We want to build a 7-inch FPV quadcopter for rescue and survey crews. They fly by camera, look round, then sometimes lift a kit of up to 2.7 kg over a short hop. Plan on 6,000 a year. We're a components maker with our own metal cutting, turning, pressing, moulding and board assembly, so I'd like most of the made parts to run on those lines. Factory cost with battery should stay under 350 dollars.

It has to go into a case of 450 x 450 x 125 mm with the propellers on and in any position, and weigh no more than 1.4 kg without the kit. Empty, it should hover for 18 minutes on about 170 W. Loaded, it needs at least 1.5 times its weight in thrust. The battery is 22.2 V nominal and must work with the crews' own balance chargers, so XT60 and seven-way JST XH plugs. They also have 19 mm cameras with two M2 threads in each side, 5.5 mm apart, spare propellers with a 5 mm bore, and 20 mm straps for the kit. The camera should tilt from level to 40 degrees up. Our bench reader touches the battery with five sprung pins 2.7 mm apart and reads the cells' voltages and temperatures.

It works outdoors from -10 to 40 °C. The craft itself only flies in dry weather, but the battery gets left out in showers. Crashes are normal: a crew must be able to change a broken corner in the field in ten minutes with hand tools. We'll also run a small vision program on board, and the pilot must keep the picture if that program hangs.

---

Positions are in mm from the middle of the four rotors, with the nose toward -y. Heights are from the ground.

**What the lift and the hover ask for**

1. **Load cases.** My mass budget for the bare craft is 1,050 g. The pieces add up to about 1,150 g and the leads to roughly 50 g, so I size on 1.2 kg. With the kit that is 3.9 kg, or 38 N: 9.6 N a rotor in hover and 14.4 N at 1.5 times the weight. The structure is sized for 25 N a rotor.

2. **Energy.** 170 W for 0.3 h is 51 Wh. Six 3 Ah lithium polymer cells in series hold 22.2 x 3 = 66.6 Wh, so the flight uses 77 %.

**Four discs round a narrow body**

3. **Rotor spacing.** The propellers are 179 mm across and sweep between the decks, under the battery. Motors at x = ±110 and y = ±94.5 leave 41 mm between left and right discs and 10 mm between front and rear. A 189 mm square would leave 10 mm across the body, and the blades would hit the standoffs. A 220 mm square works, but its arms are longer. As placed, the tips pass the standoffs by 5 mm.

4. **Arms that meet ahead of the middle.** The arms' centre lines meet at y = -35. If they met at the middle, the rear arms would cover the place where the kit's straps must pass. Now a keel runs aft with four 22 x 3.5 mm slots, centred at y = 13.

5. **Battery forward, kit aft.** A centred pack would reach y = 74.5 and run into the T antenna at 64.5. I set its middle at y = -49, so that its leads can drop behind its tail to the speed controller. I estimate the bare centre of mass at 28 mm ahead. With the kit it comes to (1.2 x -28 + 2.7 x 13) / 3.9 = 0.4 mm, so the rotors share the heavy load alike.

**A frame that gives up one corner**

6. **Separate arms.** A one-piece frame is simpler, but one crash scraps all of it. Each arm is held by two M3 screws between two 3 mm plates and carries its own motor and plug. A flat arm turned over serves the other side, so two shapes make four arms.

7. **Arm section.** The rear arm is 12 x 6 mm in 7075-T6. From its outer screw to the motor is 140 mm, so it bends 25 x 140³ / (3 x 71,000 x 216) = 1.5 mm at 25 N. At 4 mm thick it would bend 5 mm. Carbon laminate would weigh little over half as much, but it is dearer and would be bought in; the cost aim and our metal lines decide for aluminium.

8. **Decks.** The clamping plates are 6061-T6. The top plate carries little more than the pack, so it is 2 mm phenolic laminate. The decks stand 30 mm apart: the tilting camera needs 11.8 mm below its pivot and 15 above.

**Torque from the arm to the air**

9. **Motor.** Each propeller sits directly on an outrunner with a 28 x 7 mm wound stator, 1,300 rpm/V, rated at 0.14 N m and 0.3 peak. Loaded hover takes an estimated 0.125 N m. At 1,300 rpm/V a motor gives 0.0073 N m/A, so the peak draws 41 A, against 42 for the winding, an assumed 45 for the plug and 55 for the bridge. The first two are too close to count as shown: the winding's heat has to be worked out and the plug's rating confirmed by its maker. A reducer would add mass and wear for torque that isn't needed.

10. **Rotor.** An aluminium bell carries a steel ring with 14 magnets, 0.25 mm from the stator. Two 684 bearings, 9 mm apart between centres, run on a 4 mm journal of hardened 420 stainless. Thrust goes from the propeller nut through the shaft and its light press fit, backed up by the end screw and washer, into the lower bearing, then into a shoulder of the base.

11. **Propeller.** Three polycarbonate blades with 3.5 inches of pitch favour lift over speed. The blade thickens from 2.4 mm at 16 mm radius to 4.2 at 7 mm, where it enters the hub. I estimate 37 MPa there at 21,500 rpm, against about 60 for the material. That leaves out fatigue, which polycarbonate bears badly: the root and the thinner blade beyond it need that sum, and more thickness if it fails.

**A battery that can lie in the rain**

12. **Shell.** Tub and lid are flame-retardant PC-ABS, welded round the cells' room, with sealant where the reader's lead passes. Screws and a gasket would add parts and width. A 2 mm breather under a membrane keeps the weather's pressure changes off the weld, but a cell crushed in a crash can give off litres of gas in seconds, far more than it passes, and the pack could burst beside a crew. That need is missed so far: before release the shell needs a thinned panel that tears open before the weld does. Its place, size and thickness have to be worked out from a failing cell's gas and the weld's strength, then tried on such a cell; the model doesn't have it yet. The cells' stack is 43.8 mm high, under foam pressed to 7.6 mm, which leaves room for 10 % swelling.

13. **Holding and reading it.** Two tapered keys find 10 mm holes in the top plate, and one 20 mm strap holds the pack. The reader's five contacts lie in a drained nose, walled off from the cells.

**Picture, boards and leads**

14. **Boards.** Speed and flight controllers stack on silicone dampers on a 30.5 mm square. Two gap pads take the speed controller's heat into the middle plate. The vision computer sits in front; the camera's video crosses its board on plain copper, so a hung program doesn't cost the picture.

15. **Leads.** Three 2.2 mm leads run along each arm through a plug. The two 12 AWG main leads leave the pack's tail, pass through the fork of the top plate and turn forward into the XT60 on the speed controller. The balance lead follows inside their loop. No lead is fixed to the top plate, so it lifts off.

**How each family is made at 6,000 a year**

- Bottom plate: pierced and blanked in a die. Its holes and slots are wider than its 3 mm thickness.
- Middle plate: routed, because it has countersinks and openings narrower than its thickness.
- Arms, top plate, camera cheeks: routed from sheet. Inner corners are rounded or relieved for the cutter.
- Bases and bells: turned from bar, then milled. Rings: turned from tube. Shafts: turned, hardened and ground.
- Propellers, pack shells, tail mount: injection-moulded, with draft and cored or thin ribs.
- Standoffs: turned. Pack pad: die-cut. Heat sink: sawn from a profile. Circuit boards: placed and soldered on our own line.
- Bought: wound stators, magnets, bearings, cells, camera, radios, antennas, connectors, fasteners.

**Order of assembly**

1. Build the motors. The bearings are pressed on by their inner rings and bonded in the base, so no press force crosses the balls.
2. Fit press nuts and stack screws to the middle plate. The screw heads lie over the arms, so they go in first.
3. Clamp the arms, add the standoffs, screw on the motors.
4. Fit gap pads, receiver, boards, motor plugs, vision computer and video transmitter.
5. Add the tail mount, the camera with its cheeks, then the top plate.
6. Build, seal and weld the pack; strap it on.
7. Fit the propellers. Plug in the XT60 last, since that makes the craft live.

To change a corner: pull the XT60 so that no motor can start, cut the tie, part the plug, take out that arm's two screws, loosen the other six and slide the arm out. The arm screws carry a dry nylon patch, which holds at once. Liquid thread lock would have to be renewed on all eight, and that takes hours to cure, longer in frost; flown sooner, an arm could work loose. A fresh set of eight goes with each spare arm, at a small extra cost; the crew swaps the six loosened screws one at a time.

**Check against the brief**

- Case, 450 x 450 x 125 mm: met. 399 x 368 mm swept, 109 high over the strap.
- Mass, 1.4 kg: met at about 1.2 kg, though over my own budget of 1,050 g. That is mostly the price of aluminium.
- 2.7 kg and 1.5 times the weight: to be tested. I expect about 21 N a rotor, or 84 / 38 = 2.2 times. Loaded hover leaves only about a tenth of the motors' rated torque.
- 18 minutes at 170 W: to be tested, above all in frost. The pack holds enough energy, but the four discs need 11.8 x √(11.8 / (2 x 1.2 x 0.101)) = 82 W in theory, so motors and blades must reach about 50 %.
- 22.2 V, XT60, JST XH, 19 mm camera, 5 mm propeller bore, 20 mm straps, reader pins: met by six 3.7 V cells, both plugs on the pack, cheeks 19 mm apart with M2 screws at 5.5, an M5 shaft, 22 mm slots and contacts 2.7 mm apart.
- Cells' voltages and temperatures at the reader: not shown. The monitor's circuit and thermistors aren't in the model yet and must be matched to the reader.
- Camera tilt, 0 to 40 degrees: not shown. Nominal sizes give just 40, so the cheeks' curved slot must be lengthened by its tolerances. At the steepest tilts the pack's nose shows at the top of the picture; the crews have yet to be asked whether it hides too much.
- -10 to 40 °C, battery in showers: to be tested.
- Corner in ten minutes: to be timed. Eight screws out and eight in, at an estimated 15 s each, take 16 x 15 = 240 s or 4 minutes. That leaves 6 for the tie, the plug and the propeller, and the patch needs no cure.
- Crashes: not met for the pack, whose shell can burst over a crushed cell until it has its tearing panel.
- Picture with a hung program: to be tested; the copper path is there for it. The vision program itself has still to be tried on the processor.
- Our own lines: met for most of the made parts.
- Cost, under 350 dollars: not costed; parts and labour must be priced before release. Aluminium for carbon, the stamped plate, the reversible arms and the moulded parts serve it.

Trade-offs I accept:
- Bare, the craft is nose-heavy and the front rotors carry (94.5 + 28) / 189 = 65 % of the weight.
- With the full kit it draws an estimated 42 to 60 A. Using 77 % of the pack, that gives at most 0.77 x 3 x 60 / 42 = 3.3 minutes, and 2.3 at 60 A. Open: the buyer must say how long a hop lasts.
- The propeller's pitch caps level speed near 0.089 x 358 = 32 m/s.
- The 125 A fuse clears only short circuits; the speed controller must limit the load, at a value still to be worked out from the cells, plugs and leads.
- Nothing cuts off a low battery in flight. The pilot gets a warning on the screen.

design.py (build123d, millimetres) builds the pieces and their assembly, and ends with product, the parts list, where each made piece names the folder of its shop programs. Part 1 of 2:

FILE: design.py
"""7-inch FPV quadcopter: wide X frame, four outrunners, board stack, camera and a 6S pack on top.
The nose points to -y; left and right are as seen from in front, so right is +x."""
import math

from build123d import *


ON_BASE = (Align.CENTER, Align.CENTER, Align.MIN)
UNDER_TOP = (Align.CENTER, Align.CENTER, Align.MAX)
SIDES = (1, -1)

# Levels, from the pads that it stands on
BUTTON_HEAD = 1.65
PLATE_T, ARM_T, TOP_T, PAD_T = 3, 6, 2, 2
POST_D, POST_H, POST_THREAD = 5, 30, 7.5
Z_BOTTOM = PAD_T
Z_ARM = Z_BOTTOM + PLATE_T
Z_MID = Z_ARM + ARM_T
Z_DECK = Z_MID + PLATE_T
Z_TOP = Z_DECK + POST_H
Z_PAD = Z_TOP + TOP_T
Z_PACK = Z_PAD + PAD_T

# Frame: the arms' centre lines meet at the hub
MOTOR_X, MOTOR_Y, HUB_Y = 110, 94.5, -35
ARM_W, ROOT_W, ROOT_END, SHANK_START = 12, 15, 28, 50
ARM_ANGLE = {"front": -27, "rear": 50}
ARM_WAY = {"front": -1, "rear": 1}
ARM_SCREWS = {"front": (10, 24), "rear": (10, 30)}  # along the arm
ROOT_GAP = 0.2
MOTOR_PAD_R, GUARD_ROOT, GUARD_ROOT_W, GUARD_TIP_W, GUARD_OUT = 15, 8, 21, 10, 1
GUARD_REACH = {"front": 22.5, "rear": 25.5}
M2_CLEAR, M3_CLEAR, PRESS_NUT_HOLE, SINK_D = 2.4, 3.4, 4.2, 6.72
SHAFT_CLEAR = 5
TAIL_X, TAIL_Y, EAR_R = 13.5, 49.5, 4.2
POST_ROWS = [(14.2, -110.5), (17.8, -64), (17, 7), (TAIL_X, TAIL_Y)]  # 5 clear of the blade tips
POSTS = [(s * x, y) for x, y in POST_ROWS for s in SIDES]
PAD_SIZE, PAD_Y, PAD_R = (28, 114), -50, 4
KEYS, KEY_HOLE, PAD_KEY_HOLE = [(0, -97), (0, -3)], 10, 12  # where the pack's two keys sit in the top plate
VENTS, VENT_SIZE = [(s * 6, y) for s in SIDES for y in (-78, -50)], (22, 7)
NOSE_Y, RAIL_IN, RAIL_OUT, RAIL_START, DECK_HALF = -114, 8.5, 17.5, 18, 22
PAYLOAD_Y, KEEL_HALF, KEEL_END = 13, 13.5, 41  # behind the rotors' middle, to offset the pack
SLINGS, SLING_SIZE = [(a * 7.5, PAYLOAD_Y + b * 13.5) for a in SIDES for b in SIDES], (22, 3.5)  # two pairs of slots for 20 mm straps
FOOT_SIZE, FOOT_Y = (10, 36, PAD_T), -49

# Motor, from the face that sits on the arm
MOTOR_PCD = 19  # 28 mm stator mounting standard: four M3 on a 19 mm circle
BASE_D, BASE_T, SCALLOP_R, SCALLOP_AT = 25, 4.5, 5, 12.5
TUBE_D, COLLAR_D, TUBE_TOP, TUBE_BORE = 12, 14, 15, 7.8
BEARING_ID, BEARING_OD, BEARING_W, INNER_RING_D = 4, 9, 4, 5.6  # 684
BEARING_Z = (2, TUBE_TOP - BEARING_W)
BOND = 0.04  # play of a seat for retaining compound
BEARING_SEAT, JOURNAL_D = BEARING_OD + BOND / 2, BEARING_ID  # the journal is js5
STATOR_D, STATOR_H, STATOR_Z, SLOTS, END_TURNS = 28, 7, 7.5, 12, 2.1
POLES, AIR_GAP, MAGNET_H, MAGNET_W = 14, 0.25, 8, 5
BELL_D, RING_ID, RING_Z, RING_TOP = 33, 31.4, 6, 17.5
SPIGOT_H, BELL_ROOM_D, BELL_WEB, BELL_RIM, BELL_TOP, PROP_SEAT_D = 2.5, 29.9, 17.5, 19.5, 21, 14
SPIGOT_D, TOOTH_H, NOTCH_W = RING_ID + 0.05, 1.2, MAGNET_W + 0.1  # the ring is pressed on; teeth under the spigot space the magnets
YOKE_ID, YOKE_TOP = 30.6, RING_TOP - SPIGOT_H - TOOTH_H - 0.1  # under the spigot's seat the ring is 1.2 thick, to carry the magnets' flux
WINDOWS, WINDOW_IN, WINDOW_OUT, SPOKE_W, WINDOW_R = 6, 7.8, 14.9, 2.2, 1.6
SERRATIONS, SERRATION_R, SERRATION_W, SERRATION_DEPTH = 12, (4, 6), 1, 0.3  # key the propeller's hub to its seat
SHAFT_SEAT_D, SHAFT_COLLAR_D, SHAFT_STEP_D, SHAFT_TOP = 5.5, 7, 5.4, 36.8
SHAFT_END, PRESS, PROP_THREAD, PROP_THREAD_Z = BEARING_Z[0] - 0.1, 0.03, 5, 26.5  # M5 propeller shaft
TIP_BORE, TIP_BORE_DEPTH, END_THREAD, END_THREAD_DEPTH, WASHER_T = 2.8, 9, 2.5, 5.5, 0.5
LEAD_D, LEAD_PITCH, LEAD_H, TERMINAL_R = 2.2, 2.6, 2.2, 15

# Propeller, 7 x 3.5 inches. Blade rows: radius, leading edge and trailing edge in plan, rise between them, thickness
BLADES, HUB_D, HUB_H, HUB_BORE, HUB_DRAFT = 3, 14.6, 7, 5.1, 1
HUB_POCKETS, HUB_POCKET_D, HUB_POCKET_AT, HUB_POCKET_DEPTH = 6, 2.3, 4.9, 5.5
BLADE_Z, BLADE_EDGE, CAMBER = 3.4, 0.4, 0.04
BLADE_ROOT = [(4.5, -5.4, 5.3, 1.2, 5.6), (7, -5.2, 5.2, 2.4, 4.2), (10, -6.0, 5.3, 3.8, 3.1)]  # flares into the hub, which takes the blade's pull
BLADE = [*BLADE_ROOT, (16, -8.5, 5.6, 5.3, 2.4), (22, -10.0, 5.6, 5.7, 2.1), (28, -10.8, 5.4, 5.8, 1.9),
         (35, -11.3, 4.9, 5.7, 1.8), (42, -11.4, 4.3, 5.3, 1.7), (50, -11.2, 3.5, 4.2, 1.6), (58, -10.7, 2.8, 3.3, 1.5), (66, -9.7, 2.3, 2.6, 1.4),
         (74, -8.3, 2.1, 2.0, 1.4), (80, -6.9, 2.2, 1.6, 1.4), (84, -5.6, 2.3, 1.3, 1.4), (87, -4.1, 2.2, 1.0, 1.4), (88.7, -2.6, 1.7, 0.7, 1.4), (89.5, -1.3, 0.8, 0.3, 1.4)]
# Share of the chord, share of the thickness: a round nose, and a tail that closes to 0.4 only in its last tenth, so that the mould fills it
AEROFOIL = [(0, 0), (0.025, 0.5), (0.1, 0.82), (0.3, 1), (0.55, 0.95), (0.8, 0.76), (0.92, 0.52), (1, 0)]
# Rotors: side, end, hand (1 turns clockwise seen from above), angle of the first blade
ROTORS = {"front left": (-1, "front", -1, 75), "front right": (1, "front", 1, 103), "rear right": (1, "rear", -1, 17.5), "rear left": (-1, "rear", 1, 46)}

# Motor plugs and wraps, along each arm from the hub
PLUG_AT = {"front": 61, "rear": 68}
PLUG_L, SOCKET_L, SHEATH_L, PLUG_H, TIE_W, TIE_T = 9, 4, 6, 5.2, 2.5, 0.8
WRAP_L, WRAP_T = {"front": 29, "rear": 68}, 0.3

# Board stack, on the hub
STACK = 30.5  # flight stack standard: M3 on a 30.5 mm square
BOARD_T, DAMPER_HOLE, DAMPER_D, DAMPER_FLANGE, NUT_H = 1.6, 4, 6, 3, 2.4
DAMPER_H = BOARD_T + 2 * DAMPER_FLANGE
Z_DAMPERS = [Z_DECK + NUT_H + k * DAMPER_H for k in range(3)]
Z_ESC, Z_FC = (z + DAMPER_FLANGE for z in Z_DAMPERS[:2])
ESC_W, ESC_FRONT, ESC_REAR, FC_W, BOARD_R = 44, -25.5, 38.5, 38, 3
PHASE_X, PHASE_Y, PHASE_HOLE, ESC_SOCKET = 20.1, (2.85, 8.55, 21.7), 1.6, (0, -22.3)
FC_SOCKETS = {"esc": (0, -15.5), "computer": (15.5, 0), "receiver": (-5.2, 15.5), "video": (5.2, 15)}  # JST SH; JST GH for video, which takes no other plug
SOCKET_H, CORE_D, CORE_PITCH, GH_PITCH = 4.3, 0.8, 1, 1.25
CAP_D, CAP_L, CAP_LEG, CAP_HOLE, CAP_PITCH, CAP_AT = 10, 20, 0.6, 1, 5, (15, 32.3)
GAP_PAD_X, GAP_PAD_SIZE, FET_H = 15.2, (6, 22), 1  # under the low-side transistors
INLET_Y, INLET_HOLE, INLET_LEGS, INLET_SLOT, INLET_BODY = 27.5, 2.7, (13.5, 6), (1.7, 0.6), (2.15, 16.35)  # XT60PW board connector, from its pins

# Front bay
COMPUTER_Y, COMPUTER_W, COMPUTER_L, COMPUTER_HOLES, SPACER_H, COMPUTER_SOCKET_X = -75, 30, 27, 20, 4, 11.8
CHIP_W, CHIP_H, THERMAL_T, SINK_W, SINK_L, SINK_BASE, SINK_H, FINS, FIN_T = 11, 1.2, 0.2, 13, 22, 2, 14, 5, 1
Z_COMPUTER = Z_DECK + SPACER_H
CAMERA_W, CAMERA_Y, CAMERA_Z, CAMERA_TILT, CAMERA_RANGE, CAMERA_BACK = 19, -102, 26.5, 20, 40, 7  # 19 mm micro camera standard
CHEEK_T, CHEEK_L, TAB_L, SLOT_PLAY, PIVOT_HOLE, STOP_R = 2, 17, 8, 0.2, 2.2, 5.5
CHEEK_X, CHEEK_H = CAMERA_W / 2 + CHEEK_T / 2, POST_H + 0.05  # over its shoulders, so that the decks clamp it

# Rear bay and tail
XT60_W, XT60_T, XT60_PINS, XT60_NOSE, XT60_GRIP = 15.6, 8.2, 7.2, 7.5, 11.5  # XT60 standard
XH_SIZE, XH_PITCH, BAND_W, BAND_T = (19.8, 7.5, 4.1), 2.5, 3, 0.8  # JST XH standard, seven ways
POWER_Y, POWER_Z = HUB_Y + INLET_Y + INLET_BODY[1], Z_ESC + BOARD_T + XT60_T / 2  # the middle of the plug's mouth
VTX_Y, VTX_SIZE, RX_AT, RX_SIZE, TAPE_T = 28.5, (28, 20, 5), (-4.5, 10.5), (18, 11, 3.5), 1
SLEEVE_D, SLEEVE_BORE, ARCH_T, LOOP_T, MOUNT_DRAFT = 8.6, 5.3, 5, 3, 0.6
DIPOLE_Y, DIPOLE_SPAN, DIPOLE_BLOCK, DIPOLE_STEM = 64.5, 59, (13, 10, 6), 4
STALK_X, STALK_Z, STALK_D, STALK_ROOT, STALK_TIP, STALK_BOSS_END, STALK_HEAD = 11.5, 23, 5.6, 54, 103.5, 60, (8.8, 17)
COAX_SLOT, GRIP = 2.4, 0.4  # the soft sockets are this much smaller than the antennas
COAX_Y = STALK_ROOT + COAX_SLOT / 2 + 0.5
BARB, FERRULE_L = 0.3, 1.5  # the dipole's barb and the stalk's ferrule stand this far proud

# Pack, from its seam
PACK_HALF, PACK_NOSE, PACK_TAIL, PACK_WALL, PACK_EDGE = 22.25, -123.5, 25.5, 1.8, 4.5
TUB_H, LID_H, TONGUE_H, TONGUE_T, RIB_T = 27, 28, 1.2, 0.8, 1
WALL_ROOT_R, RIB_ROOT_R = PACK_WALL / 2, RIB_T / 2  # where the cross wall and the ribs meet the skin
TUB_END, LID_END = (0.5, 9, 1.5, 12), (0.6, 3.5, 15, 7)  # how far sides, nose and tail draw in; radius of the rear corners
NOSE_R, TAIL_R, WINDOW_W, WINDOW_H, BULKHEAD_Y, CONTACT_Y = 6, 13, 28, 18, -115.8, -120.8
CONTACTS = [1 + 2.7 * k for k in range(5)]
CELLS, CELL_SIZE, CELL_Y, TAB_X, TAB_SIZE = 6, (38, 110, 7.3), -51, 8.5, (12, 4.5, 0.2)
LINK_T, LINK_LEG, TERMINAL_H, FUSE_SIZE, FUSE_AT = 0.5, 4, 5, (12.5, 10, 6.8), (3.5, 9)
FUSE_AMPS, TAB_ROOM = 125, 1  # the fuse clears a short circuit, the speed controller limits the load; the monitor's parts and other nets stay this far from a bare tab
TOP_FOAM, NOSE_FOAM, TAB_FOAM, TAB_FOAM_X = (34, 100, 10), (36, 2, 40), (4, 5, 40), 16.7
CROSS_Y = CELL_Y - CELL_SIZE[1] / 2 - NOSE_FOAM[1] - PACK_WALL / 2  # the wall that closes the cells' room in front
LID_CROSS_T = 1.2  # the lid's half of that wall is thinner, so that the glossy roof doesn't sink over it
MONITOR_Y, MONITOR_SIZE, REAR_RIB_X = CELL_Y + CELL_SIZE[1] / 2 + TAB_FOAM[1], (37, 41), 17  # stands across the cells' tabs
MAIN_PADS, BALANCE_SOCKET, DATA_SOCKET = [(-6.3, 3.5, 17), (6.3, -2.5, 11)], (0, -17.3), (-12.6, 13.3)  # on the monitor; plus, then minus: x, y, length
CONTACT_BOARD_T, CONTACT_BOARD_HALF, CONTACT_SOCKET = 1.2, 20.1, (9, -112.9)
DATA_X, DATA_NOTCH, DRAIN_D, DRAINS = 19.55, (18.3, 13.5), 2, [(s * 10, -111.5) for s in SIDES]
BREATHER_D, BREATHER_AT, MEMBRANE_D, MEMBRANE_T = 2, (0, 12.5), 7, 0.3  # vents the cells' room through the tub's floor, behind the pack pad
KEY_D, KEY_L, KEY_TIP_D, KEY_TIP_L = KEY_HOLE - 0.5, PAD_T + TOP_T, 5, 3
MAIN_D, MAIN_BEND, PORT_W, PORT_Y, PORT_H = 4, 12, 14, 18.5, 8  # 12 AWG leads and their port in the tub's tail
Z_SEAM = Z_PACK + TUB_H
Z_CELLS = [Z_PACK + PACK_WALL + (k + 0.5) * CELL_SIZE[2] for k in range(CELLS)]
Z_STACK, Z_DATA = sum(Z_CELLS) / CELLS, sum(Z_CELLS) / CELLS + DATA_SOCKET[1]
STRAP_Y, STRAP_W, STRAP_T, WAIST_HALF, LOOP_WIRE, STITCH, STITCH_DEPTH, SEAM_Y = -30, 20, 2, 18.5, 1.6, 3.2, 0.6, 8.3
Z_ROOF = Z_SEAM + LID_H
LOOP_BARS = [(18, Z_ROOF + STRAP_T + LOOP_WIRE / 2), (PACK_HALF + STRAP_T + LOOP_WIRE / 2, Z_ROOF)]


def polar(r, angle):
    return r * math.cos(math.radians(angle)), r * math.sin(math.radians(angle))


def square(pitch, y=0):
    return [(a * pitch / 2, y + b * pitch / 2) for a in SIDES for b in SIDES]


def both_sides(half):
    """The corners of a symmetric outline from those of its right half."""
    return half + [(-x, y, r) for x, y, r in reversed(half)]


def outline(corners):
    """A face through corners (x, y, radius)."""
    with BuildSketch() as sketch:
        Polygon(*[(x, y) for x, y, _ in corners], align=None)
        for x, y, r in corners:
            if r:
                fillet(sketch.vertices().sort_by_distance((x, y, 0))[0], r)
    face = sketch.face()
    return face if face.normal_at().Z > 0 else -face


def on_arm(end, along, across=0, side=1):
    """The point in plan that lies so far along an arm from the hub, and across it."""
    (x, y), (dx, dy) = polar(along, ARM_ANGLE[end]), polar(across, ARM_ANGLE[end] + 90)
    return side * (x + dx), HUB_Y + y + dy


def motor_at(end, side=1):
    return side * MOTOR_X, ARM_WAY[end] * MOTOR_Y


ARM_HOLES = [on_arm(end, along, 0, s) for end in ARM_SCREWS for s in SIDES for along in ARM_SCREWS[end]]
MOTOR_HOLES = [polar(MOTOR_PCD / 2, 45 + 90 * k) for k in range(4)]


# ---- Frame
def arm_holes(end):
    """Screw holes of an arm: two at the root, four under the motor."""
    mx, my = motor_at(end)
    motor = [polar(MOTOR_PCD / 2, ARM_ANGLE[end] + 45 + 90 * k) for k in range(4)]
    return [on_arm(end, along) for along in ARM_SCREWS[end]] + [(mx + x, my + y) for x, y in motor]


def arm(end):
    """The right arm; turned over, it is the left one. The four roots are wedges that fill the hub."""
    (mx, my), way = motor_at(end), ARM_WAY[end]
    length = math.dist((0, HUB_Y), (mx, my))
    edge = [(-ROOT_W, ROOT_W / 2, 0), (ROOT_END, ROOT_W / 2, 100), (SHANK_START, ARM_W / 2, 100), (length, ARM_W / 2, 0)]
    shank = outline([(*on_arm(end, u, v), r) for u, v, r in edge + [(u, -v, r) for u, v, r in reversed(edge)]])
    guard = outline([(mx + GUARD_OUT + x, my + way * y, r) for x, y, r in both_sides([(GUARD_ROOT_W / 2, GUARD_ROOT, 0), (GUARD_TIP_W / 2, GUARD_REACH[end], 3)])])
    split = sum(ARM_ANGLE.values()) / 2
    apex, far = Vector(ROOT_GAP / 2, HUB_Y + way * ROOT_GAP / 2), 2 * length
    wedge = [apex, apex + Vector(polar(far, split)), apex + Vector(far, way * far), apex + Vector(0, way * far)]
    sector = outline([(p.X, p.Y, 0 if k else 2) for k, p in enumerate(wedge)])
    with BuildPart() as part:
        with BuildSketch() as plan:
            add(shank)
            add(guard)
            with Locations((mx, my)):
                Circle(MOTOR_PAD_R)
            for corner in [v for v in plan.vertices() if abs(math.dist((v.X, v.Y), (mx, my)) - MOTOR_PAD_R) < 1e-4 and abs(v.Y - my) > 1e-3]:
                at_guard = way * (corner.Y - my) > GUARD_ROOT
                fillet(plan.vertices().sort_by_distance(corner)[0], 3 if at_guard else 9)
            add(sector, mode=Mode.INTERSECT)
            with Locations(*arm_holes(end)):
                Circle(M3_CLEAR / 2, mode=Mode.SUBTRACT)
            with Locations((mx, my)):
                Circle(SHAFT_CLEAR / 2, mode=Mode.SUBTRACT)
        extrude(amount=ARM_T, dir=(0, 0, 1))
    return part.part


def make_front_arm():
    return arm("front")


def make_rear_arm():
    return arm("rear")


def bottom_corners():
    return both_sides([(11, -58, 6), (28.5, -49, 5.5), (19, -30, 12), (27, -7, 5.5), (KEEL_HALF, -6, 5), (KEEL_HALF, KEEL_END, 4)])


def make_bottom_plate():
    """Clamps the arms, and runs aft as a keel: each payload strap goes up through one slot, across and down through its fellow."""
    shape = outline(bottom_corners())
    with BuildPart() as part:
        with BuildSketch():
            add(shape)
            with Locations(*ARM_HOLES):
                Circle(M3_CLEAR / 2, mode=Mode.SUBTRACT)
            with Locations(*SLINGS):
                SlotOverall(*SLING_SIZE, rotation=90, mode=Mode.SUBTRACT)
        extrude(amount=PLATE_T)
    return part.part


def cheek_slots():
    with Locations(*[(s * CHEEK_X, CAMERA_Y) for s in SIDES]):
        SlotCenterToCenter(TAB_L - 0.6, CHEEK_T + SLOT_PLAY, rotation=90, mode=Mode.SUBTRACT)


def tail_ear():
    return [(RAIL_OUT, 22, 20), (TAIL_X + EAR_R, TAIL_Y + EAR_R, 4.1), (TAIL_X - EAR_R, TAIL_Y + EAR_R, 4.1)]


def make_middle_plate():
    waist = [(20, NOSE_Y, 4), (20, -88, 20), (DECK_HALF, -78, 20), (DECK_HALF, -53, 3), (28.5, -47, 5), (DECK_HALF - 0.5, -37, 8),
             (DECK_HALF - 0.5, -21, 8), (25.5, -12, 7), (DECK_HALF - 0.5, -3, 8), (DECK_HALF - 0.5, 8, 15)]
    shape = outline(both_sides(waist + tail_ear()[:2] + [(10.6, TAIL_Y + EAR_R, 2.8), (8.5, TAIL_Y + 0.5, 2)]))
    with BuildPart() as part:
        with BuildSketch():
            add(shape)
            with Locations(*ARM_HOLES):
                Circle(PRESS_NUT_HOLE / 2, mode=Mode.SUBTRACT)
            with Locations(*POSTS):
                Circle(M3_CLEAR / 2, mode=Mode.SUBTRACT)
            with Locations(*square(COMPUTER_HOLES, COMPUTER_Y)):
                Circle(M2_CLEAR / 2, mode=Mode.SUBTRACT)
            with Locations((0, 42.5)):
                SlotOverall(12.5, 4.4, mode=Mode.SUBTRACT)
            with Locations((0, COMPUTER_Y), (0, CAMERA_Y + 1)):  # air to the computer and the camera
                SlotOverall(15, 10, rotation=90, mode=Mode.SUBTRACT)
            cheek_slots()
        extrude(amount=PLATE_T)
        with Locations(Plane.XY.rotated((180, 0, 0))):
            with Locations(*square(STACK, -HUB_Y)):
                CounterSinkHole(M3_CLEAR / 2, SINK_D / 2, counter_sink_angle=90)
    return part.part


def make_top_plate():
    notch = STRAP_W / 2 + 2
    waist = [(20, NOSE_Y, 4), (20, -88, 20), (DECK_HALF, -78, 20), (DECK_HALF, STRAP_Y - notch - 3, 3), (WAIST_HALF, STRAP_Y - notch, 2),
             (WAIST_HALF, STRAP_Y + notch, 2), (DECK_HALF - 0.5, STRAP_Y + notch + 3, 3), (DECK_HALF - 0.5, 8, 15)]
    shape = outline(both_sides(waist + tail_ear() + [(RAIL_IN, RAIL_START, 5)]))
    with BuildPart() as part:
        with BuildSketch():
            add(shape)
            with Locations(*POSTS):
                Circle(M3_CLEAR / 2, mode=Mode.SUBTRACT)
            with Locations(*KEYS):
                Circle(KEY_HOLE / 2, mode=Mode.SUBTRACT)
            vents()
            cheek_slots()
        extrude(amount=TOP_T)
    return part.part


def vents():
    with Locations(*VENTS):
        SlotOverall(*VENT_SIZE, rotation=90, mode=Mode.SUBTRACT)


def make_pack_pad():
    with BuildPart() as part:
        with BuildSketch():
            with Locations((0, PAD_Y)):
                RectangleRounded(*PAD_SIZE, PAD_R)
            with Locations(*KEYS):
                Circle(PAD_KEY_HOLE / 2, mode=Mode.SUBTRACT)
            vents()
        extrude(amount=PAD_T)
    return part.part


def make_camera_cheek():
    """Flat: x runs along the craft, y up from the camera's pivot."""
    low, high, relief = Z_DECK - CAMERA_Z, Z_DECK + CHEEK_H - CAMERA_Z, 1.1
    tilt_slot = CenterArc((0, 0), STOP_R, -89 - CAMERA_RANGE, CAMERA_RANGE - 2)
    shape = outline(both_sides([(TAB_L / 2, low - PLATE_T + 0.2, 0.5), (TAB_L / 2, low, 0), (CHEEK_L / 2, low, 0.8), (CHEEK_L / 2 - 1.5, 0, 20),
                                (CHEEK_L / 2, high, 0.8), (TAB_L / 2, high, 0), (TAB_L / 2, high + TOP_T - 0.2, 0.5)]))
    with BuildPart() as part:
        with BuildSketch():
            add(shape)
            with Locations(*[(s * (TAB_L / 2 + relief), y) for s in SIDES for y in (low, high)]):
                Circle(relief, mode=Mode.SUBTRACT)
            Circle(PIVOT_HOLE / 2, mode=Mode.SUBTRACT)
            SlotArc(tilt_slot, PIVOT_HOLE, mode=Mode.SUBTRACT)
        extrude(amount=CHEEK_T)
    return part.part


def make_standoff():
    with BuildPart() as part:
        Cylinder(POST_D / 2, POST_H, align=ON_BASE)
        chamfer(part.edges().filter_by(GeomType.CIRCLE), 0.3)
        for face in (Plane.XY.offset(POST_H), Plane.XY.rotated((180, 0, 0))):
            with Locations(face):
                Hole(1.5, POST_THREAD)
                Hole(1.25, POST_THREAD + 2)
    return part.part


def turned(profile):
    """Revolves the points (diameter, z) into the part that is being built."""
    with BuildSketch(Plane.XZ) as section:
        Polygon(*[(d / 2, z) for d, z in profile], align=None)
    revolve(section.sketch, axis=Axis.Z)


# ---- Motor
def make_motor_base():
    low_seat, high_seat = BEARING_Z[0] + BEARING_W, BEARING_Z[1]
    with BuildPart() as part:
        turned([(BEARING_SEAT + 0.6, 0), (BASE_D - 0.6, 0), (BASE_D, 0.3), (BASE_D, BASE_T), (COLLAR_D, BASE_T), (COLLAR_D, STATOR_Z), (TUBE_D - BOND, STATOR_Z),
                (TUBE_D - BOND, TUBE_TOP - 0.3), (TUBE_D - BOND - 0.6, TUBE_TOP), (BEARING_SEAT + 0.6, TUBE_TOP), (BEARING_SEAT, TUBE_TOP - 0.3), (BEARING_SEAT, high_seat),
                (TUBE_BORE, high_seat), (TUBE_BORE, low_seat), (BEARING_SEAT, low_seat), (BEARING_SEAT, 0.3)])
        with PolarLocations(SCALLOP_AT, 4):
            Cylinder(SCALLOP_R, BASE_T, align=ON_BASE, mode=Mode.SUBTRACT)
        with Locations(*MOTOR_HOLES):
            Hole(1.5)
    return part.part


def make_stator_core():
    shoe = STATOR_D / 2 - 0.9
    with BuildPart() as part:
        with BuildSketch(Plane.XY.offset(STATOR_Z)):
            Circle(STATOR_D / 2)
            Circle(shoe, mode=Mode.SUBTRACT)
            with PolarLocations(shoe, SLOTS, 180 / SLOTS):
                Rectangle(3, 1.6, mode=Mode.SUBTRACT)
            with PolarLocations(10.4, SLOTS):
                Rectangle(6, 2.2)
            Circle(COLLAR_D / 2 + 0.7)
            Circle(TUBE_D / 2, mode=Mode.SUBTRACT)
        extrude(amount=STATOR_H)
    return part.part


def make_stator_winding():
    """Twelve coils, the ring of links under them, and the sleeve where the three leads leave, toward -x."""
    with BuildPart() as coil:
        with BuildSketch(Plane.YZ.offset(8.4)):
            RectangleRounded(4.3, STATOR_H + 2 * END_TURNS - 1.2, 1.9)
        with BuildSketch(Plane.YZ.offset(12.6)):
            RectangleRounded(6, STATOR_H + 2 * END_TURNS, 2.6)
        loft()
        Box(STATOR_D, 2.2, STATOR_H, mode=Mode.SUBTRACT)
    with BuildPart() as part:
        with Locations((0, 0, STATOR_Z + STATOR_H / 2)):
            with PolarLocations(0, SLOTS):
                add(coil.part)
        with BuildSketch(Plane.XY.offset(STATOR_Z - END_TURNS)):
            Circle(11.6)
            Circle(10, mode=Mode.SUBTRACT)
        extrude(amount=1)
        with Locations((-(TERMINAL_R + 10.4) / 2, 0, 0.8)):
            Box(TERMINAL_R - 10.4, 3 * LEAD_PITCH, STATOR_Z - END_TURNS - 0.6, align=ON_BASE)
    return part.part


def make_bearing_outer():
    with BuildPart() as part:
        turned([(INNER_RING_D, 0.25), (TUBE_BORE, 0.25), (TUBE_BORE, 0), (BEARING_OD - 0.4, 0), (BEARING_OD, 0.2), (BEARING_OD, BEARING_W - 0.2),
                (BEARING_OD - 0.4, BEARING_W), (TUBE_BORE, BEARING_W), (TUBE_BORE, BEARING_W - 0.25), (INNER_RING_D, BEARING_W - 0.25)])
    return part.part


def ring(outside, bore, height):
    with BuildPart() as part:
        Cylinder(outside / 2, height, align=ON_BASE)
        Hole(bore / 2)
    return part.part


def bell_window():
    apex, (x, y) = SPOKE_W / 2 / math.sin(math.pi / WINDOWS), polar(BELL_D, 180 / WINDOWS)
    with BuildSketch() as window:
        Circle(WINDOW_OUT)
        Circle(WINDOW_IN, mode=Mode.SUBTRACT)
        Polygon((apex, 0), (apex + x, -y), (apex + x, y), align=None, mode=Mode.INTERSECT)
        fillet(window.vertices().filter_by(lambda v: abs(v.Y) > 0.1), WINDOW_R)
    return window.sketch


def make_bell():
    foot, window = RING_TOP - SPIGOT_H - TOOTH_H, bell_window()
    with BuildPart() as part:
        turned([(SHAFT_SEAT_D, BELL_WEB), (BELL_ROOM_D, BELL_WEB), (BELL_ROOM_D, foot), (SPIGOT_D - 0.6, foot), (SPIGOT_D, foot + 0.3), (SPIGOT_D, RING_TOP), (BELL_D, RING_TOP),
                (BELL_D, BELL_RIM - 0.7), (BELL_D - 1.4, BELL_RIM), (PROP_SEAT_D, BELL_TOP), (SHAFT_SEAT_D, BELL_TOP)])
        with BuildSketch(Plane.XY.offset(foot)):
            with PolarLocations(RING_ID / 2, POLES):
                Rectangle(4, NOTCH_W)
        extrude(amount=TOOTH_H, mode=Mode.SUBTRACT)
        with BuildSketch(Plane.XY.offset(BELL_WEB)):
            with PolarLocations(0, WINDOWS):
                add(window)
        extrude(amount=BELL_TOP - BELL_WEB, mode=Mode.SUBTRACT)
        with BuildSketch(Plane.XY.offset(BELL_TOP)):
            with PolarLocations(sum(SERRATION_R) / 2, SERRATIONS):
                SlotCenterToCenter(SERRATION_R[1] - SERRATION_R[0], SERRATION_W)
        extrude(amount=-SERRATION_DEPTH, mode=Mode.SUBTRACT)
    return part.part


def make_flux_ring():
    with BuildPart() as part:
        turned([(YOKE_ID, RING_Z), (BELL_D - 0.6, RING_Z), (BELL_D, RING_Z + 0.3), (BELL_D, RING_TOP), (RING_ID, RING_TOP), (RING_ID, YOKE_TOP), (YOKE_ID, YOKE_TOP)])
    return part.part


def make_magnet():
    with BuildPart() as part:
        with BuildSketch(Plane.XY.offset(RING_TOP - SPIGOT_H)):
            Circle((YOKE_ID - BOND) / 2)
            Circle(STATOR_D / 2 + AIR_GAP, mode=Mode.SUBTRACT)
            Rectangle(YOKE_ID, MAGNET_W, align=(Align.MIN, Align.CENTER), mode=Mode.INTERSECT)
        extrude(amount=-MAGNET_H)
    return part.part


def make_shaft():
    seat = SHAFT_SEAT_D + PRESS
    with BuildPart() as part:
        turned([(0, SHAFT_END), (JOURNAL_D - 0.4, SHAFT_END), (JOURNAL_D, SHAFT_END + 0.3), (JOURNAL_D, TUBE_TOP), (SHAFT_STEP_D, TUBE_TOP), (SHAFT_STEP_D, TUBE_TOP + 0.5),
                (SHAFT_COLLAR_D, TUBE_TOP + 1.3), (SHAFT_COLLAR_D, BELL_WEB), (seat, BELL_WEB), (seat, BELL_TOP - 0.7), (PROP_THREAD, BELL_TOP - 0.2),
                (PROP_THREAD, SHAFT_TOP - 0.5), (PROP_THREAD - 1, SHAFT_TOP), (0, SHAFT_TOP)])
        with Locations((0, 0, SHAFT_TOP)):
            Hole(TIP_BORE / 2, TIP_BORE_DEPTH)
        with Locations(Plane.XY.offset(SHAFT_END).rotated((180, 0, 0))):
            Hole(END_THREAD / 2, END_THREAD_DEPTH)
            Hole(2.05 / 2, END_THREAD_DEPTH + 1.5)
    return part.part


# ---- Propeller
def camber_line(row, hand):
    """Points (y, z, half thickness) of a blade's section, from its leading to its trailing edge."""
    _, lead, trail, rise, thick = row
    chord = trail - lead
    return [(hand * (lead + chord * f), BLADE_Z + rise * (0.5 - f) + CAMBER * chord * 4 * f * (1 - f), (BLADE_EDGE + (thick - BLADE_EDGE) * full) / 2) for f, full in AEROFOIL]


def propeller(hand):
    shares = [math.sqrt(f) for f, _ in AEROFOIL]
    sections = []
    for row in BLADE:
        upper, lower = ([Vector(row[0], y, z + way * half) for y, z, half in camber_line(row, hand)] for way in SIDES)
        sections.append(Wire([Edge.make_spline(upper, parameters=shares), Edge.make_line(upper[-1], lower[-1]),
                              Edge.make_spline(lower[::-1], parameters=[1 - f for f in shares[::-1]]), Edge.make_line(lower[0], upper[0])]))
    blade = Solid.make_loft(sections)
    with BuildPart() as part:
        Cone(HUB_D / 2, HUB_D / 2 - HUB_H * math.tan(math.radians(HUB_DRAFT)), HUB_H, align=ON_BASE)
        with PolarLocations(0, BLADES):
            add(blade)
        Hole(HUB_BORE / 2)
        with PolarLocations(HUB_POCKET_AT, HUB_POCKETS, 180 / HUB_POCKETS):
            Cone(HUB_POCKET_D / 2, HUB_POCKET_D / 2 - 0.1, HUB_POCKET_DEPTH, align=ON_BASE, mode=Mode.SUBTRACT)
    return part.part


def make_propeller_cw():
    return propeller(1)


def make_propeller_ccw():
    return propeller(-1)


# ---- Tail
def stalk_socket():
    """The bore that grips the stalk, with a groove for its ferrule and a lead-in."""
    bore, groove, depth = STALK_D - GRIP, STALK_D + 2 * BARB, STALK_BOSS_END - STALK_ROOT
    with BuildPart() as part:
        turned([(0, 0), (bore, 0), (groove, 0.9), (groove, FERRULE_L + 0.1), (bore, FERRULE_L + 0.3), (bore, depth - 0.5), (bore + 0.8, depth), (0, depth)])
    return part.part


def make_tail_mount():
    """Hangs from its flat top, z = 0: two sleeves, the arch with the dipole's seat, a spare eye, and the stalk's socket."""
    arch = outline(both_sides([(5.5, 54.8, 8), (10.5, TAIL_Y + 0.5, 0), (TAIL_X, TAIL_Y + 3, 0), (11, 55, 0), (5.6, 58, 2), (5.5, DIPOLE_Y + 4.5, 2)]))
    eye = outline([(-TAIL_X + x, y, r) for x, y, r in both_sides([(1.6, 52.6, 0), (5.3, 58.5, 4), (3.8, 62.5, 0), (4.2, DIPOLE_Y + 0.8, 0.6)])])
    eyelet = outline([(-TAIL_X + x, y, r) for x, y, r in both_sides([(1, 54.5, 0.8), (4.2, 58.7, 3), (2.8, 62.2, 2)])])
    socket, bore = Plane((STALK_X, TAIL_Y, STALK_Z - Z_TOP), z_dir=(0, 1, 0)), stalk_socket()
    with BuildPart() as part:
        with Locations(*[(s * TAIL_X, TAIL_Y) for s in SIDES]):
            Cone(SLEEVE_D / 2 - POST_H * math.tan(math.radians(MOUNT_DRAFT)), SLEEVE_D / 2, POST_H, align=UNDER_TOP)
        extrude(-arch, amount=ARCH_T, taper=1)
        extrude(eye - eyelet, amount=LOOP_T, dir=(0, 0, -1))
        with Locations(socket):
            Cone(SLEEVE_D / 2, SLEEVE_D / 2 - 0.2, STALK_BOSS_END - TAIL_Y, align=ON_BASE)
        add(socket.offset(STALK_ROOT - TAIL_Y) * bore, mode=Mode.SUBTRACT)
        with Locations((STALK_X, COAX_Y, STALK_Z - Z_TOP)):
            Cylinder(COAX_SLOT / 2, SLEEVE_D, align=UNDER_TOP, mode=Mode.SUBTRACT)
        with Locations(*[(s * TAIL_X, TAIL_Y) for s in SIDES]):
            Hole(SLEEVE_BORE / 2)
        with Locations((0, DIPOLE_Y)):
            Hole((DIPOLE_STEM - GRIP) / 2)
    return part.part


def make_dipole():
    width, _, height = DIPOLE_BLOCK
    with BuildPart() as part:
        Box(*DIPOLE_BLOCK, align=ON_BASE)
        fillet(part.edges().filter_by(Axis.Z), 2)
        fillet(part.edges().group_by(Axis.Z)[-1], 1.5)
        turned([(0, 0), (DIPOLE_STEM, 0), (DIPOLE_STEM, -ARCH_T - 0.1), (DIPOLE_STEM + 2 * BARB, -ARCH_T - 0.1), (DIPOLE_STEM - 0.8, -ARCH_T - 3), (0, -ARCH_T - 3)])
        with BuildSketch(Plane.XY.offset(height / 2)):
            add(outline(both_sides([(DIPOLE_SPAN / 2, 0, 0), (DIPOLE_SPAN / 2, 1.15, 0.9), (19.5, 1, 0), (13, 1.9, 0), (width / 2 - 1, 1.9, 0)])))
        revolve(axis=Axis((0, 0, height / 2), (1, 0, 0)))
    return part.part


def make_stalk():
    length, (head, long) = STALK_TIP - STALK_ROOT, STALK_HEAD
    neck = length - long
    seams = [p for z in (neck + 4, length - 4.5) for p in ((head, z - 0.25), (head - 0.5, z), (head, z + 0.25))]
    with BuildPart() as part:
        turned([(0, 0), (STALK_D - 0.6, 0), (STALK_D + 2 * BARB, 1), (STALK_D + 2 * BARB, FERRULE_L), (STALK_D, FERRULE_L), (STALK_D, neck - 0.6),
                (head - 1.6, neck), (head, neck + 2.5), *seams, (head - 0.4, length), (0, length)])
        fillet(part.edges().group_by(Axis.Z)[-1], 2)
    return part.part


# ---- Pack
def pack_body(height, end, inset=0.0):
    """One half of the pack's skin, or with an inset the room in it, from the seam to height (negative for the tub)."""
    side, nose, tail, corner = end
    share, fore, aft = 1 - inset / abs(height), math.hypot(1, nose / height), math.hypot(1, tail / height)
    plans = [outline(both_sides([(PACK_HALF - inset - side * f, PACK_NOSE + inset * (fore if f else 1) + nose * f, NOSE_R - inset),
                                 (PACK_HALF - inset - side * f, PACK_TAIL - inset * (aft if f else 1) - tail * f, TAIL_R + (corner - TAIL_R) * f - inset)])) for f in (0, share)]
    with BuildPart() as part:
        loft([plans[0], Pos(0, 0, height * share) * plans[1]], ruled=True)
        fillet(part.edges().group_by(Axis.Z)[-1 if height > 0 else 0], PACK_EDGE - inset)
    return part.part


def cell_room(grow):
    """The plan of the cells' room at the seam. The lid's tongue runs all round it, in the tub's rebate."""
    half = PACK_HALF - PACK_WALL + grow
    return outline(both_sides([(half, CROSS_Y + PACK_WALL / 2 - grow, WALL_ROOT_R + grow), (half, PACK_TAIL - PACK_WALL + grow, TAIL_R - PACK_WALL + grow)]))


def nose_window():
    """The opening over the contacts, in the lid's front wall."""
    shape = outline(both_sides([(WINDOW_W / 2, 0, 0), (WINDOW_W / 2 - 0.5, WINDOW_H, 1.5)]))
    with BuildPart() as part:
        with BuildSketch(Plane.XZ.offset(-PACK_NOSE + 1)):
            add(shape)
        extrude(amount=-7.5)
    return part.part


def ribs(spans, height):
    """Drafted ribs (x, y, width, length, z of the free edge) that stand in a half of the skin."""
    with BuildPart() as part:
        for x, y, width, length, edge in spans:
            with BuildSketch(Plane.XY.offset(edge)):
                with Locations((x, y)):
                    Rectangle(width, length)
            extrude(amount=height - edge, taper=-0.5)
    return part.part


def ribbed_room(height, end, cross_t, thin_ribs):
    """The room in one half of the skin, less the cross wall and the ribs, each with rounded roots."""
    room, cross_wall = pack_body(height, end, PACK_WALL), ribs([(0, CROSS_Y + (PACK_WALL - cross_t) / 2, 2 * PACK_HALF, cross_t, 0)], height)
    with BuildPart() as part:
        add(room)
        for rib, radius in ((cross_wall, WALL_ROOT_R), (thin_ribs, RIB_ROOT_R)):
            add(rib, mode=Mode.SUBTRACT)
            fillet(part.edges(Select.NEW).filter_by(lambda edge: edge.center().Z / height > 0.25), radius)
    return part.part


def tub_ribs():
    """A rib that braces the cross wall and carries the contact board, and two that back the monitor."""
    back = MONITOR_Y + BOARD_T + 0.3
    return ribs([(0, (PACK_NOSE + CROSS_Y) / 2, RIB_T, CROSS_Y - PACK_NOSE, 0),
                 *[(s * (REAR_RIB_X + PACK_HALF) / 2, back + RIB_T / 2, PACK_HALF - REAR_RIB_X, RIB_T, -2) for s in SIDES]], -TUB_H)


def lid_ribs():
    """The bulkhead that backs the contacts' pocket and holds their board down."""
    return ribs([(0, BULKHEAD_Y, 2 * PACK_HALF, RIB_T, CONTACT_BOARD_T)], LID_H)


def pack_keys():
    """Two tapered keys under the tub find the top plate's holes from 2 mm off, and take the pack's knocks."""
    with BuildPart() as key:
        turned([(0, 0), (KEY_D + 1.6, 0), (KEY_D, -0.8), (KEY_D - 0.1, -KEY_L), (KEY_TIP_D, -KEY_L - KEY_TIP_L), (0, -KEY_L - KEY_TIP_L)])
    return [Pos(*at, -TUB_H) * key.part for at in KEYS]


def lead_port(grow=0.0):
    """The room of the notch in the tub's lower rear edge, where the leads leave."""
    with BuildPart() as part:
        with BuildSketch(Plane.XY.offset(PORT_H + grow - TUB_H)):
            with Locations((0, PORT_Y - grow)):
                RectangleRounded(PORT_W + 2 * grow, PORT_W, 1, align=(Align.CENTER, Align.MIN))
        extrude(amount=-PORT_H - grow - 1, taper=-1)
    return part.part


def data_notch(depth):
    """The gap between the lid's cross wall and its side, where the data lead passes."""
    start, height = DATA_NOTCH
    shape = outline([(start - 0.15, -TONGUE_H, 0), (PACK_HALF - PACK_WALL, -TONGUE_H, 0), (PACK_HALF - PACK_WALL, 0, 0),
                     (PACK_HALF - PACK_WALL - LID_END[0] * height / LID_H, height, 0), (start, height, 0)])
    with BuildPart() as part:
        with BuildSketch(Plane.XZ.offset(-CROSS_Y)):
            add(shape)
        extrude(amount=depth / 2, both=True)
    return part.part


def make_pack_tub():
    skin, room = pack_body(-TUB_H, TUB_END), ribbed_room(-TUB_H, TUB_END, PACK_WALL, tub_ribs())
    keys, port, rebate = pack_keys(), lead_port(), cell_room(TONGUE_T + 0.05)
    with BuildPart() as hollow:
        turned([(0, PACK_WALL), (KEY_D - 2 * PACK_WALL + 0.2, PACK_WALL), (KEY_D - 2 * PACK_WALL, 0.6 - KEY_L), (KEY_TIP_D - 2, PACK_WALL - KEY_L - KEY_TIP_L), (0, PACK_WALL - KEY_L - KEY_TIP_L)])
    with BuildPart() as part:
        add([skin, *keys])
        add([room, port], mode=Mode.SUBTRACT)
        extrude(rebate, amount=-TONGUE_H, mode=Mode.SUBTRACT)
        with Locations(*[(*at, -TUB_H) for at in KEYS]):
            add(hollow.part, mode=Mode.SUBTRACT)
        with Locations(*[(*at, -TUB_H) for at in DRAINS]):
            Cylinder(DRAIN_D / 2, TUB_H, align=ON_BASE, mode=Mode.SUBTRACT)
        with Locations((*BREATHER_AT, -TUB_H)):
            Cylinder(BREATHER_D / 2, PACK_WALL, align=ON_BASE, mode=Mode.SUBTRACT)
    return part.part


def make_vent_membrane():
    """Lies on the tub's floor over the breather: air passes, water doesn't."""
    with BuildPart() as part:
        Cylinder(MEMBRANE_D / 2, MEMBRANE_T, align=ON_BASE)
    return part.part


def make_pack_lid():
    skin, room = pack_body(LID_H, LID_END), ribbed_room(LID_H, LID_END, LID_CROSS_T, lid_ribs())
    window, notch, tongue = nose_window(), data_notch(PACK_WALL + 2 * WALL_ROOT_R + 1), cell_room(TONGUE_T) - cell_room(0)
    with BuildPart() as part:
        add(skin)
        add(room, mode=Mode.SUBTRACT)
        extrude(tongue, amount=TONGUE_H, dir=(0, 0, -1))
        add([window, notch], mode=Mode.SUBTRACT)
    return part.part


def main_slant(y, under=0.0):
    """The point (y, z) on the line at 45 degrees along which the main leads leave the pack, or so far under it."""
    return y, POWER_Z + MAIN_BEND * (1 + math.sqrt(2)) + POWER_Y + XT60_GRIP - y - under


def make_lead_seal():
    """Sealant in the port, which also grips the leads; z = 0 is the seam."""
    fill = (lead_port(1.5) & pack_body(-TUB_H, TUB_END, PACK_WALL)) + (lead_port() & pack_body(-TUB_H, TUB_END))
    y, z = main_slant(PORT_Y)
    with BuildPart() as part:
        add(fill)
        with BuildSketch(Plane((0, y, z - Z_SEAM), (1, 0, 0), (0, -1, 1))):
            with GridLocations(XT60_PINS, 1, 2, 1):
                Circle(MAIN_D / 2)
            with Locations((0, -MAIN_D / math.sqrt(2))):
                SlotCenterToCenter(CELLS * CORE_PITCH, CORE_D)
        extrude(amount=PORT_W, both=True, mode=Mode.SUBTRACT)
    return part.part


def make_wall_seal():
    """Sealant round the data lead in the cross wall; z = 0 is the seam."""
    fill, tongue = data_notch(PACK_WALL), cell_room(TONGUE_T)
    with BuildPart() as part:
        add(fill)
        with BuildSketch():
            with Locations((0, CROSS_Y)):
                Rectangle(2 * PACK_HALF, 2 * PACK_WALL)
            add(tongue, mode=Mode.SUBTRACT)
        extrude(amount=-TONGUE_H, mode=Mode.SUBTRACT)
        with BuildSketch(Plane.XZ.offset(-CROSS_Y)):
            with Locations((DATA_X, Z_DATA - Z_SEAM)):
                SlotCenterToCenter((len(CONTACTS) - 1) * CORE_PITCH, CORE_D, rotation=90)
        extrude(amount=PACK_WALL, both=True, mode=Mode.SUBTRACT)
    return part.part


def tab_strip(height, legs):
    """Bent copper strip: its back is soldered to the monitor at y = 0, and each leg laps a cell's tab."""
    width, reach = TAB_SIZE[0], LINK_LEG
    with BuildPart() as part:
        Box(width, reach, height, align=(Align.CENTER, Align.MAX, Align.MIN))
        fillet(part.edges().filter_by(Axis.X).group_by(Axis.Y)[-1].sort_by(Axis.Z)[:legs], 2 * LINK_T)
        with BuildSketch(Plane.YZ):
            with Locations((-LINK_T, LINK_T)):
                RectangleRounded(2 * reach, height - 2 * LINK_T if legs == 2 else 2 * height, LINK_T, align=(Align.MAX, Align.MIN))
        extrude(amount=width, both=True, mode=Mode.SUBTRACT)
    return part.part

def make_cell():
    width, length, thick = CELL_SIZE
    with BuildPart() as part:
        with BuildSketch(Plane.XZ):
            RectangleRounded(width, thick, 3)
        extrude(amount=length / 2, both=True)
        with Locations(*[(s * TAB_X, (length + TAB_SIZE[1]) / 2) for s in SIDES]):
            Box(*TAB_SIZE)
    return part.part


def block(size, radius=0.0):
    with BuildPart() as part:
        Box(*size, align=ON_BASE)
        if radius:
            fillet(part.edges().filter_by(Axis.Z), radius)
    return part.part


def xt60_plan(inset):
    """The square end, toward +x, is plus; the bevelled end is minus."""
    w, t = XT60_W / 2 - inset, XT60_T / 2 - inset
    return outline([(w, t, 1), (2.5 - w, t, 0), (-w, t - 2.5, 0), (-w, 2.5 - t, 0), (2.5 - w, -t, 0), (w, -t, 1)])


def xt60_prism(start, length, inset=0.0, mode=Mode.ADD):
    """Adds the connector's section to the part that is being built, from y = start on."""
    with BuildSketch(Plane.XZ.offset(-start)) as section:
        add(xt60_plan(inset))
    extrude(section.sketch, amount=-length, mode=mode)


def xt60_pins(start, length, d, mode=Mode.ADD):
    with BuildSketch(Plane.XZ.offset(-start)) as section:
        with GridLocations(XT60_PINS, 1, 2, 1):
            Circle(d / 2)
    extrude(section.sketch, amount=-length, mode=mode)


def make_pack_socket():
    """XT60 female with its sheath, on the pack's leads: the origin is the middle of its shoulder."""
    with BuildPart() as part:
        xt60_prism(0, XT60_GRIP)
        xt60_prism(0, 0.3 - XT60_NOSE, 1)
        xt60_pins(0, -XT60_NOSE, 3.5, Mode.SUBTRACT)
    return part.part


def make_power_plug():
    """XT60 male, lying on the speed controller: the origin is the middle of its mouth."""
    (back, mouth), (across, along), below = INLET_BODY, INLET_LEGS, XT60_T / 2 + BOARD_T + 1
    with BuildPart() as part:
        xt60_prism(0, back - mouth)
        xt60_prism(0, -XT60_NOSE, 0.9, Mode.SUBTRACT)
        xt60_pins(-1, 1 - mouth - 1.75, 3.5)
        with Locations(*[(s * XT60_PINS / 2, -mouth) for s in SIDES]):
            Cylinder(INLET_HOLE / 2 - 0.1, below, align=UNDER_TOP)
        with Locations(*[(s * across / 2, along - mouth) for s in SIDES]):
            Box(INLET_SLOT[1] - 0.2, INLET_SLOT[0] - 0.5, below, align=UNDER_TOP)
    return part.part


def make_plug_band():
    """Keeps the balance plug on the back of the XT60, away from the propellers."""
    def section(grow):
        top = XT60_T / 2 + XH_SIZE[2]
        return outline(both_sides([(XT60_W / 2 + grow, -XT60_T / 2 - grow, grow), (XH_SIZE[0] / 2 + grow, XT60_T / 2, grow), (XH_SIZE[0] / 2 + grow, top + grow, grow)]))
    outside, inside = section(BAND_T), section(0)
    with BuildPart() as part:
        with BuildSketch(Plane.XZ):
            add(outside)
            add(inside, mode=Mode.SUBTRACT)
        extrude(amount=BAND_W / 2, both=True)
    return part.part


def strap_loop(grow):
    half = PACK_HALF + grow
    return outline(both_sides([(WAIST_HALF + 0.2 + grow / 2, Z_TOP - grow, 0.3 + grow), (half, Z_PACK + 1 - grow / 3, 5 + grow), (half, Z_ROOF + grow, PACK_EDGE + grow)]))


def stitching(path):
    """A running stitch along a line in the strap's section."""
    marks = [(k + 0.5) * STITCH / path.length for k in range(int(path.length / STITCH))]
    with BuildPart() as part:
        with BuildSketch(Plane.XZ):
            trace(path, 0.3)
            with Locations(*[Location(path @ t, math.degrees(math.atan2((path % t).Y, (path % t).X))) for t in marks]):
                Rectangle(STITCH - 1, 1.5)
        extrude(amount=0.3, both=True)
    return part.part


def make_strap_seam():
    """In the strap's outer layer."""
    left, top = -PACK_HALF - 2 * STRAP_T + STITCH_DEPTH, Z_ROOF + 2 * STRAP_T - STITCH_DEPTH
    with BuildLine() as run:
        FilletPolyline((left, Z_SEAM - 5), (left, top), (6, top), (LOOP_BARS[0][0] - 0.4, top + LOOP_WIRE - 0.05), radius=PACK_EDGE + 2 * STRAP_T - STITCH_DEPTH)
    return stitching(run.wire())


def make_eye_seam():
    """Over the sewn eye and down the strap's short end."""
    (x, z), radius = LOOP_BARS[1], STRAP_T + LOOP_WIRE / 2 - STITCH_DEPTH
    with BuildLine() as run:
        bend = CenterArc((x, z), radius, 125, -125)
        Line(bend @ 1, (PACK_HALF + 2 * STRAP_T - STITCH_DEPTH, Z_SEAM + 2))
    return stitching(run.wire())


def make_strap():
    """From its sewn eye down round the top plate, over the pack, through the loop and back on itself."""
    (ax, az), (bx, bz) = LOOP_BARS
    eye, seams = STRAP_T + LOOP_WIRE / 2, [make_strap_seam(), make_eye_seam()]
    inner, first, second = (strap_loop(k * STRAP_T) for k in range(3))
    wedges = [outline([(6, Z_ROOF, 0), (ax, Z_ROOF, 0), (ax - 0.5, az + eye - 0.05, 0), (6, Z_ROOF + 2 * STRAP_T, 0)]),
              outline([(PACK_HALF, bz, 0), (PACK_HALF, Z_SEAM, 0), (PACK_HALF + 2 * STRAP_T, Z_SEAM, 1), (bx + eye - 0.05, bz - 0.5, 0)])]
    with BuildPart() as part:
        with BuildSketch(Plane.XZ):
            add(second)
            with Locations((6, Z_SEAM - 8)):
                Rectangle(40, 50, align=(Align.MAX, Align.MIN), mode=Mode.INTERSECT)
            add(first)
            add(inner, mode=Mode.SUBTRACT)
            with Locations((ax, bz - 6)):
                Rectangle(12, 16, align=Align.MIN, mode=Mode.SUBTRACT)
            add(wedges)
            with Locations(*LOOP_BARS):
                Circle(eye)
                Circle(LOOP_WIRE / 2, mode=Mode.SUBTRACT)
        extrude(amount=STRAP_W / 2, both=True)
        with Locations(*[(0, s * SEAM_Y) for s in SIDES]):
            add(seams, mode=Mode.SUBTRACT)
    return part.part


def make_strap_loop():
    span = math.dist(*LOOP_BARS)
    with BuildSketch() as plan:
        RectangleRounded(span, STRAP_W + 5, 2.4)
    with BuildPart() as part:
        with BuildSketch(Plane.XZ):
            with Locations((span / 2, 0)):
                Circle(LOOP_WIRE / 2)
        sweep(path=plan.wire())
    return part.part


# ---- Boards
def board(width, front, rear, holes, hole):
    with BuildPart() as part:
        with BuildSketch():
            with Locations((0, (front + rear) / 2)):
                RectangleRounded(width, rear - front, BOARD_R)
            with Locations(*holes):
                Circle(hole / 2, mode=Mode.SUBTRACT)
        extrude(amount=BOARD_T)
    return part.part


def make_speed_controller():
    blank = board(ESC_W, ESC_FRONT, ESC_REAR, square(STACK), DAMPER_HOLE)
    with BuildPart() as part:
        add(blank)
        with Locations(*[(s * PHASE_X, way * y) for s in SIDES for way in SIDES for y in PHASE_Y]):
            Hole(PHASE_HOLE / 2)
        with Locations(*[(s * XT60_PINS / 2, INLET_Y) for s in SIDES]):
            Hole(INLET_HOLE / 2)
        with Locations(*[(CAP_AT[0] + s * CAP_PITCH / 2, CAP_AT[1]) for s in SIDES]):
            Hole(CAP_HOLE / 2)
        with BuildSketch():
            with Locations(*[(s * INLET_LEGS[0] / 2, INLET_Y + INLET_LEGS[1]) for s in SIDES]):
                SlotOverall(*INLET_SLOT, rotation=90)
        extrude(amount=BOARD_T, mode=Mode.SUBTRACT)
    return part.part


def make_flight_controller():
    return board(FC_W, -FC_W / 2, FC_W / 2, square(STACK), DAMPER_HOLE)


def make_mission_computer():
    return board(COMPUTER_W, -COMPUTER_L / 2, COMPUTER_L / 2, square(COMPUTER_HOLES), M2_CLEAR)


def make_pack_monitor():
    """Its underside faces the cells; y is up."""
    return block((*MONITOR_SIZE, BOARD_T), BOARD_R)


def make_contact_board():
    shoulder, rear = PACK_NOSE + PACK_WALL + 0.5, CROSS_Y - PACK_WALL / 2 - 0.3
    shape = outline(both_sides([(WINDOW_W / 2 - 0.4, PACK_NOSE + 0.4, 0.3), (WINDOW_W / 2 - 0.4, shoulder, 0.5), (CONTACT_BOARD_HALF, shoulder, 4.4), (CONTACT_BOARD_HALF, rear, 1)]))
    with BuildPart() as part:
        extrude(shape, amount=CONTACT_BOARD_T)
    return part.part


def sink_profile():
    pitch = (SINK_W - FIN_T) / (FINS - 1)
    comb = [(SINK_W / 2 - k * pitch - dx, z) for k in range(FINS) for dx, z in ((0, SINK_BASE), (0, SINK_H), (FIN_T, SINK_H), (FIN_T, SINK_BASE))]
    return [(-SINK_W / 2, 0), (SINK_W / 2, 0), *comb[1:-1]]


def make_heat_sink():
    with BuildPart() as part:
        with BuildSketch(Plane.XZ):
            Polygon(*sink_profile(), align=None)
        extrude(amount=SINK_L / 2, both=True)
    return part.part


def make_damper():
    with BuildPart() as part:
        turned([(3, 0), (DAMPER_D, 0), (DAMPER_D, DAMPER_FLANGE), (DAMPER_HOLE, DAMPER_FLANGE), (DAMPER_HOLE, DAMPER_FLANGE + BOARD_T),
                (DAMPER_D, DAMPER_FLANGE + BOARD_T), (DAMPER_D, DAMPER_H), (3, DAMPER_H)])
    return part.part


def make_capacitor():
    with BuildPart() as part:
        turned([(0, 0), (CAP_D - 1, 0), (CAP_D, 0.5), (CAP_D, 1.8), (CAP_D - 0.8, 2.5), (CAP_D, 3.2), (CAP_D, CAP_L - 0.5), (CAP_D - 1, CAP_L), (0, CAP_L)])
        with GridLocations(CAP_PITCH, 1, 2, 1):
            Cylinder(CAP_LEG / 2, BOARD_T + 1, align=UNDER_TOP)
    return part.part


def make_camera():
    """The pivot is the origin; it looks along -y."""
    with BuildPart() as part:
        with BuildSketch(Plane.XZ.offset(-CAMERA_BACK)):
            RectangleRounded(CAMERA_W, CAMERA_W, 2)
        extrude(amount=12)
        for start, end, d in ((5, 8, 12), (8, 15, 14)):
            with BuildSketch(Plane.XZ.offset(start)):
                Circle(d / 2)
            extrude(amount=end - start)
        with Locations(Plane.XZ.offset(15)):
            Hole(5, 0.8)
        with Locations(*[Plane((s * CAMERA_W / 2, 0, z), z_dir=(s, 0, 0)) for s in SIDES for z in (0, -STOP_R)]):
            Hole(1, 4)
    return part.part


# ---- Fittings on the arms: x runs outward, z = 0 is the arm's top
def plug_body(start, length, width=ARM_W, height=PLUG_H):
    with BuildSketch(Plane.YZ.offset(start)) as section:
        RectangleRounded(width, height, 1.4, align=(Align.CENTER, Align.MIN))
    extrude(section.sketch, amount=length)


def make_motor_plug():
    with BuildPart() as part:
        plug_body(0, PLUG_L)
        with Locations((0, 0, PLUG_H / 2)):
            Box(12, ARM_W - 2, PLUG_H - 1.8, mode=Mode.SUBTRACT)
    return part.part


def make_motor_socket():
    with BuildPart() as part:
        plug_body(-SOCKET_L, SOCKET_L)
        with Locations((2.9, 0, PLUG_H / 2)):
            Box(5.8, ARM_W - 2, PLUG_H - 1.8)
    return part.part


def make_plug_sheath():
    with BuildPart() as part:
        plug_body(0, SHEATH_L, ARM_W - 0.6, PLUG_H - 0.3)
        fillet(part.faces().sort_by(Axis.X)[-1].edges(), 0.8)
    return part.part


def make_cable_tie():
    with BuildPart() as part:
        with BuildSketch(Plane.YZ):
            add(outline(both_sides([(ARM_W / 2 + TIE_T, -ARM_T - TIE_T, TIE_T), (ARM_W / 2 + TIE_T, PLUG_H + TIE_T, 1.4 + TIE_T)])))
            add(outline(both_sides([(ARM_W / 2, -ARM_T, 0), (ARM_W / 2, PLUG_H, 1.4)])), mode=Mode.SUBTRACT)
        extrude(amount=TIE_W / 2, both=True)
        with Locations((0, -3, PLUG_H)):
            Box(TIE_W + 1.3, 4, 3, align=ON_BASE)
    return part.part
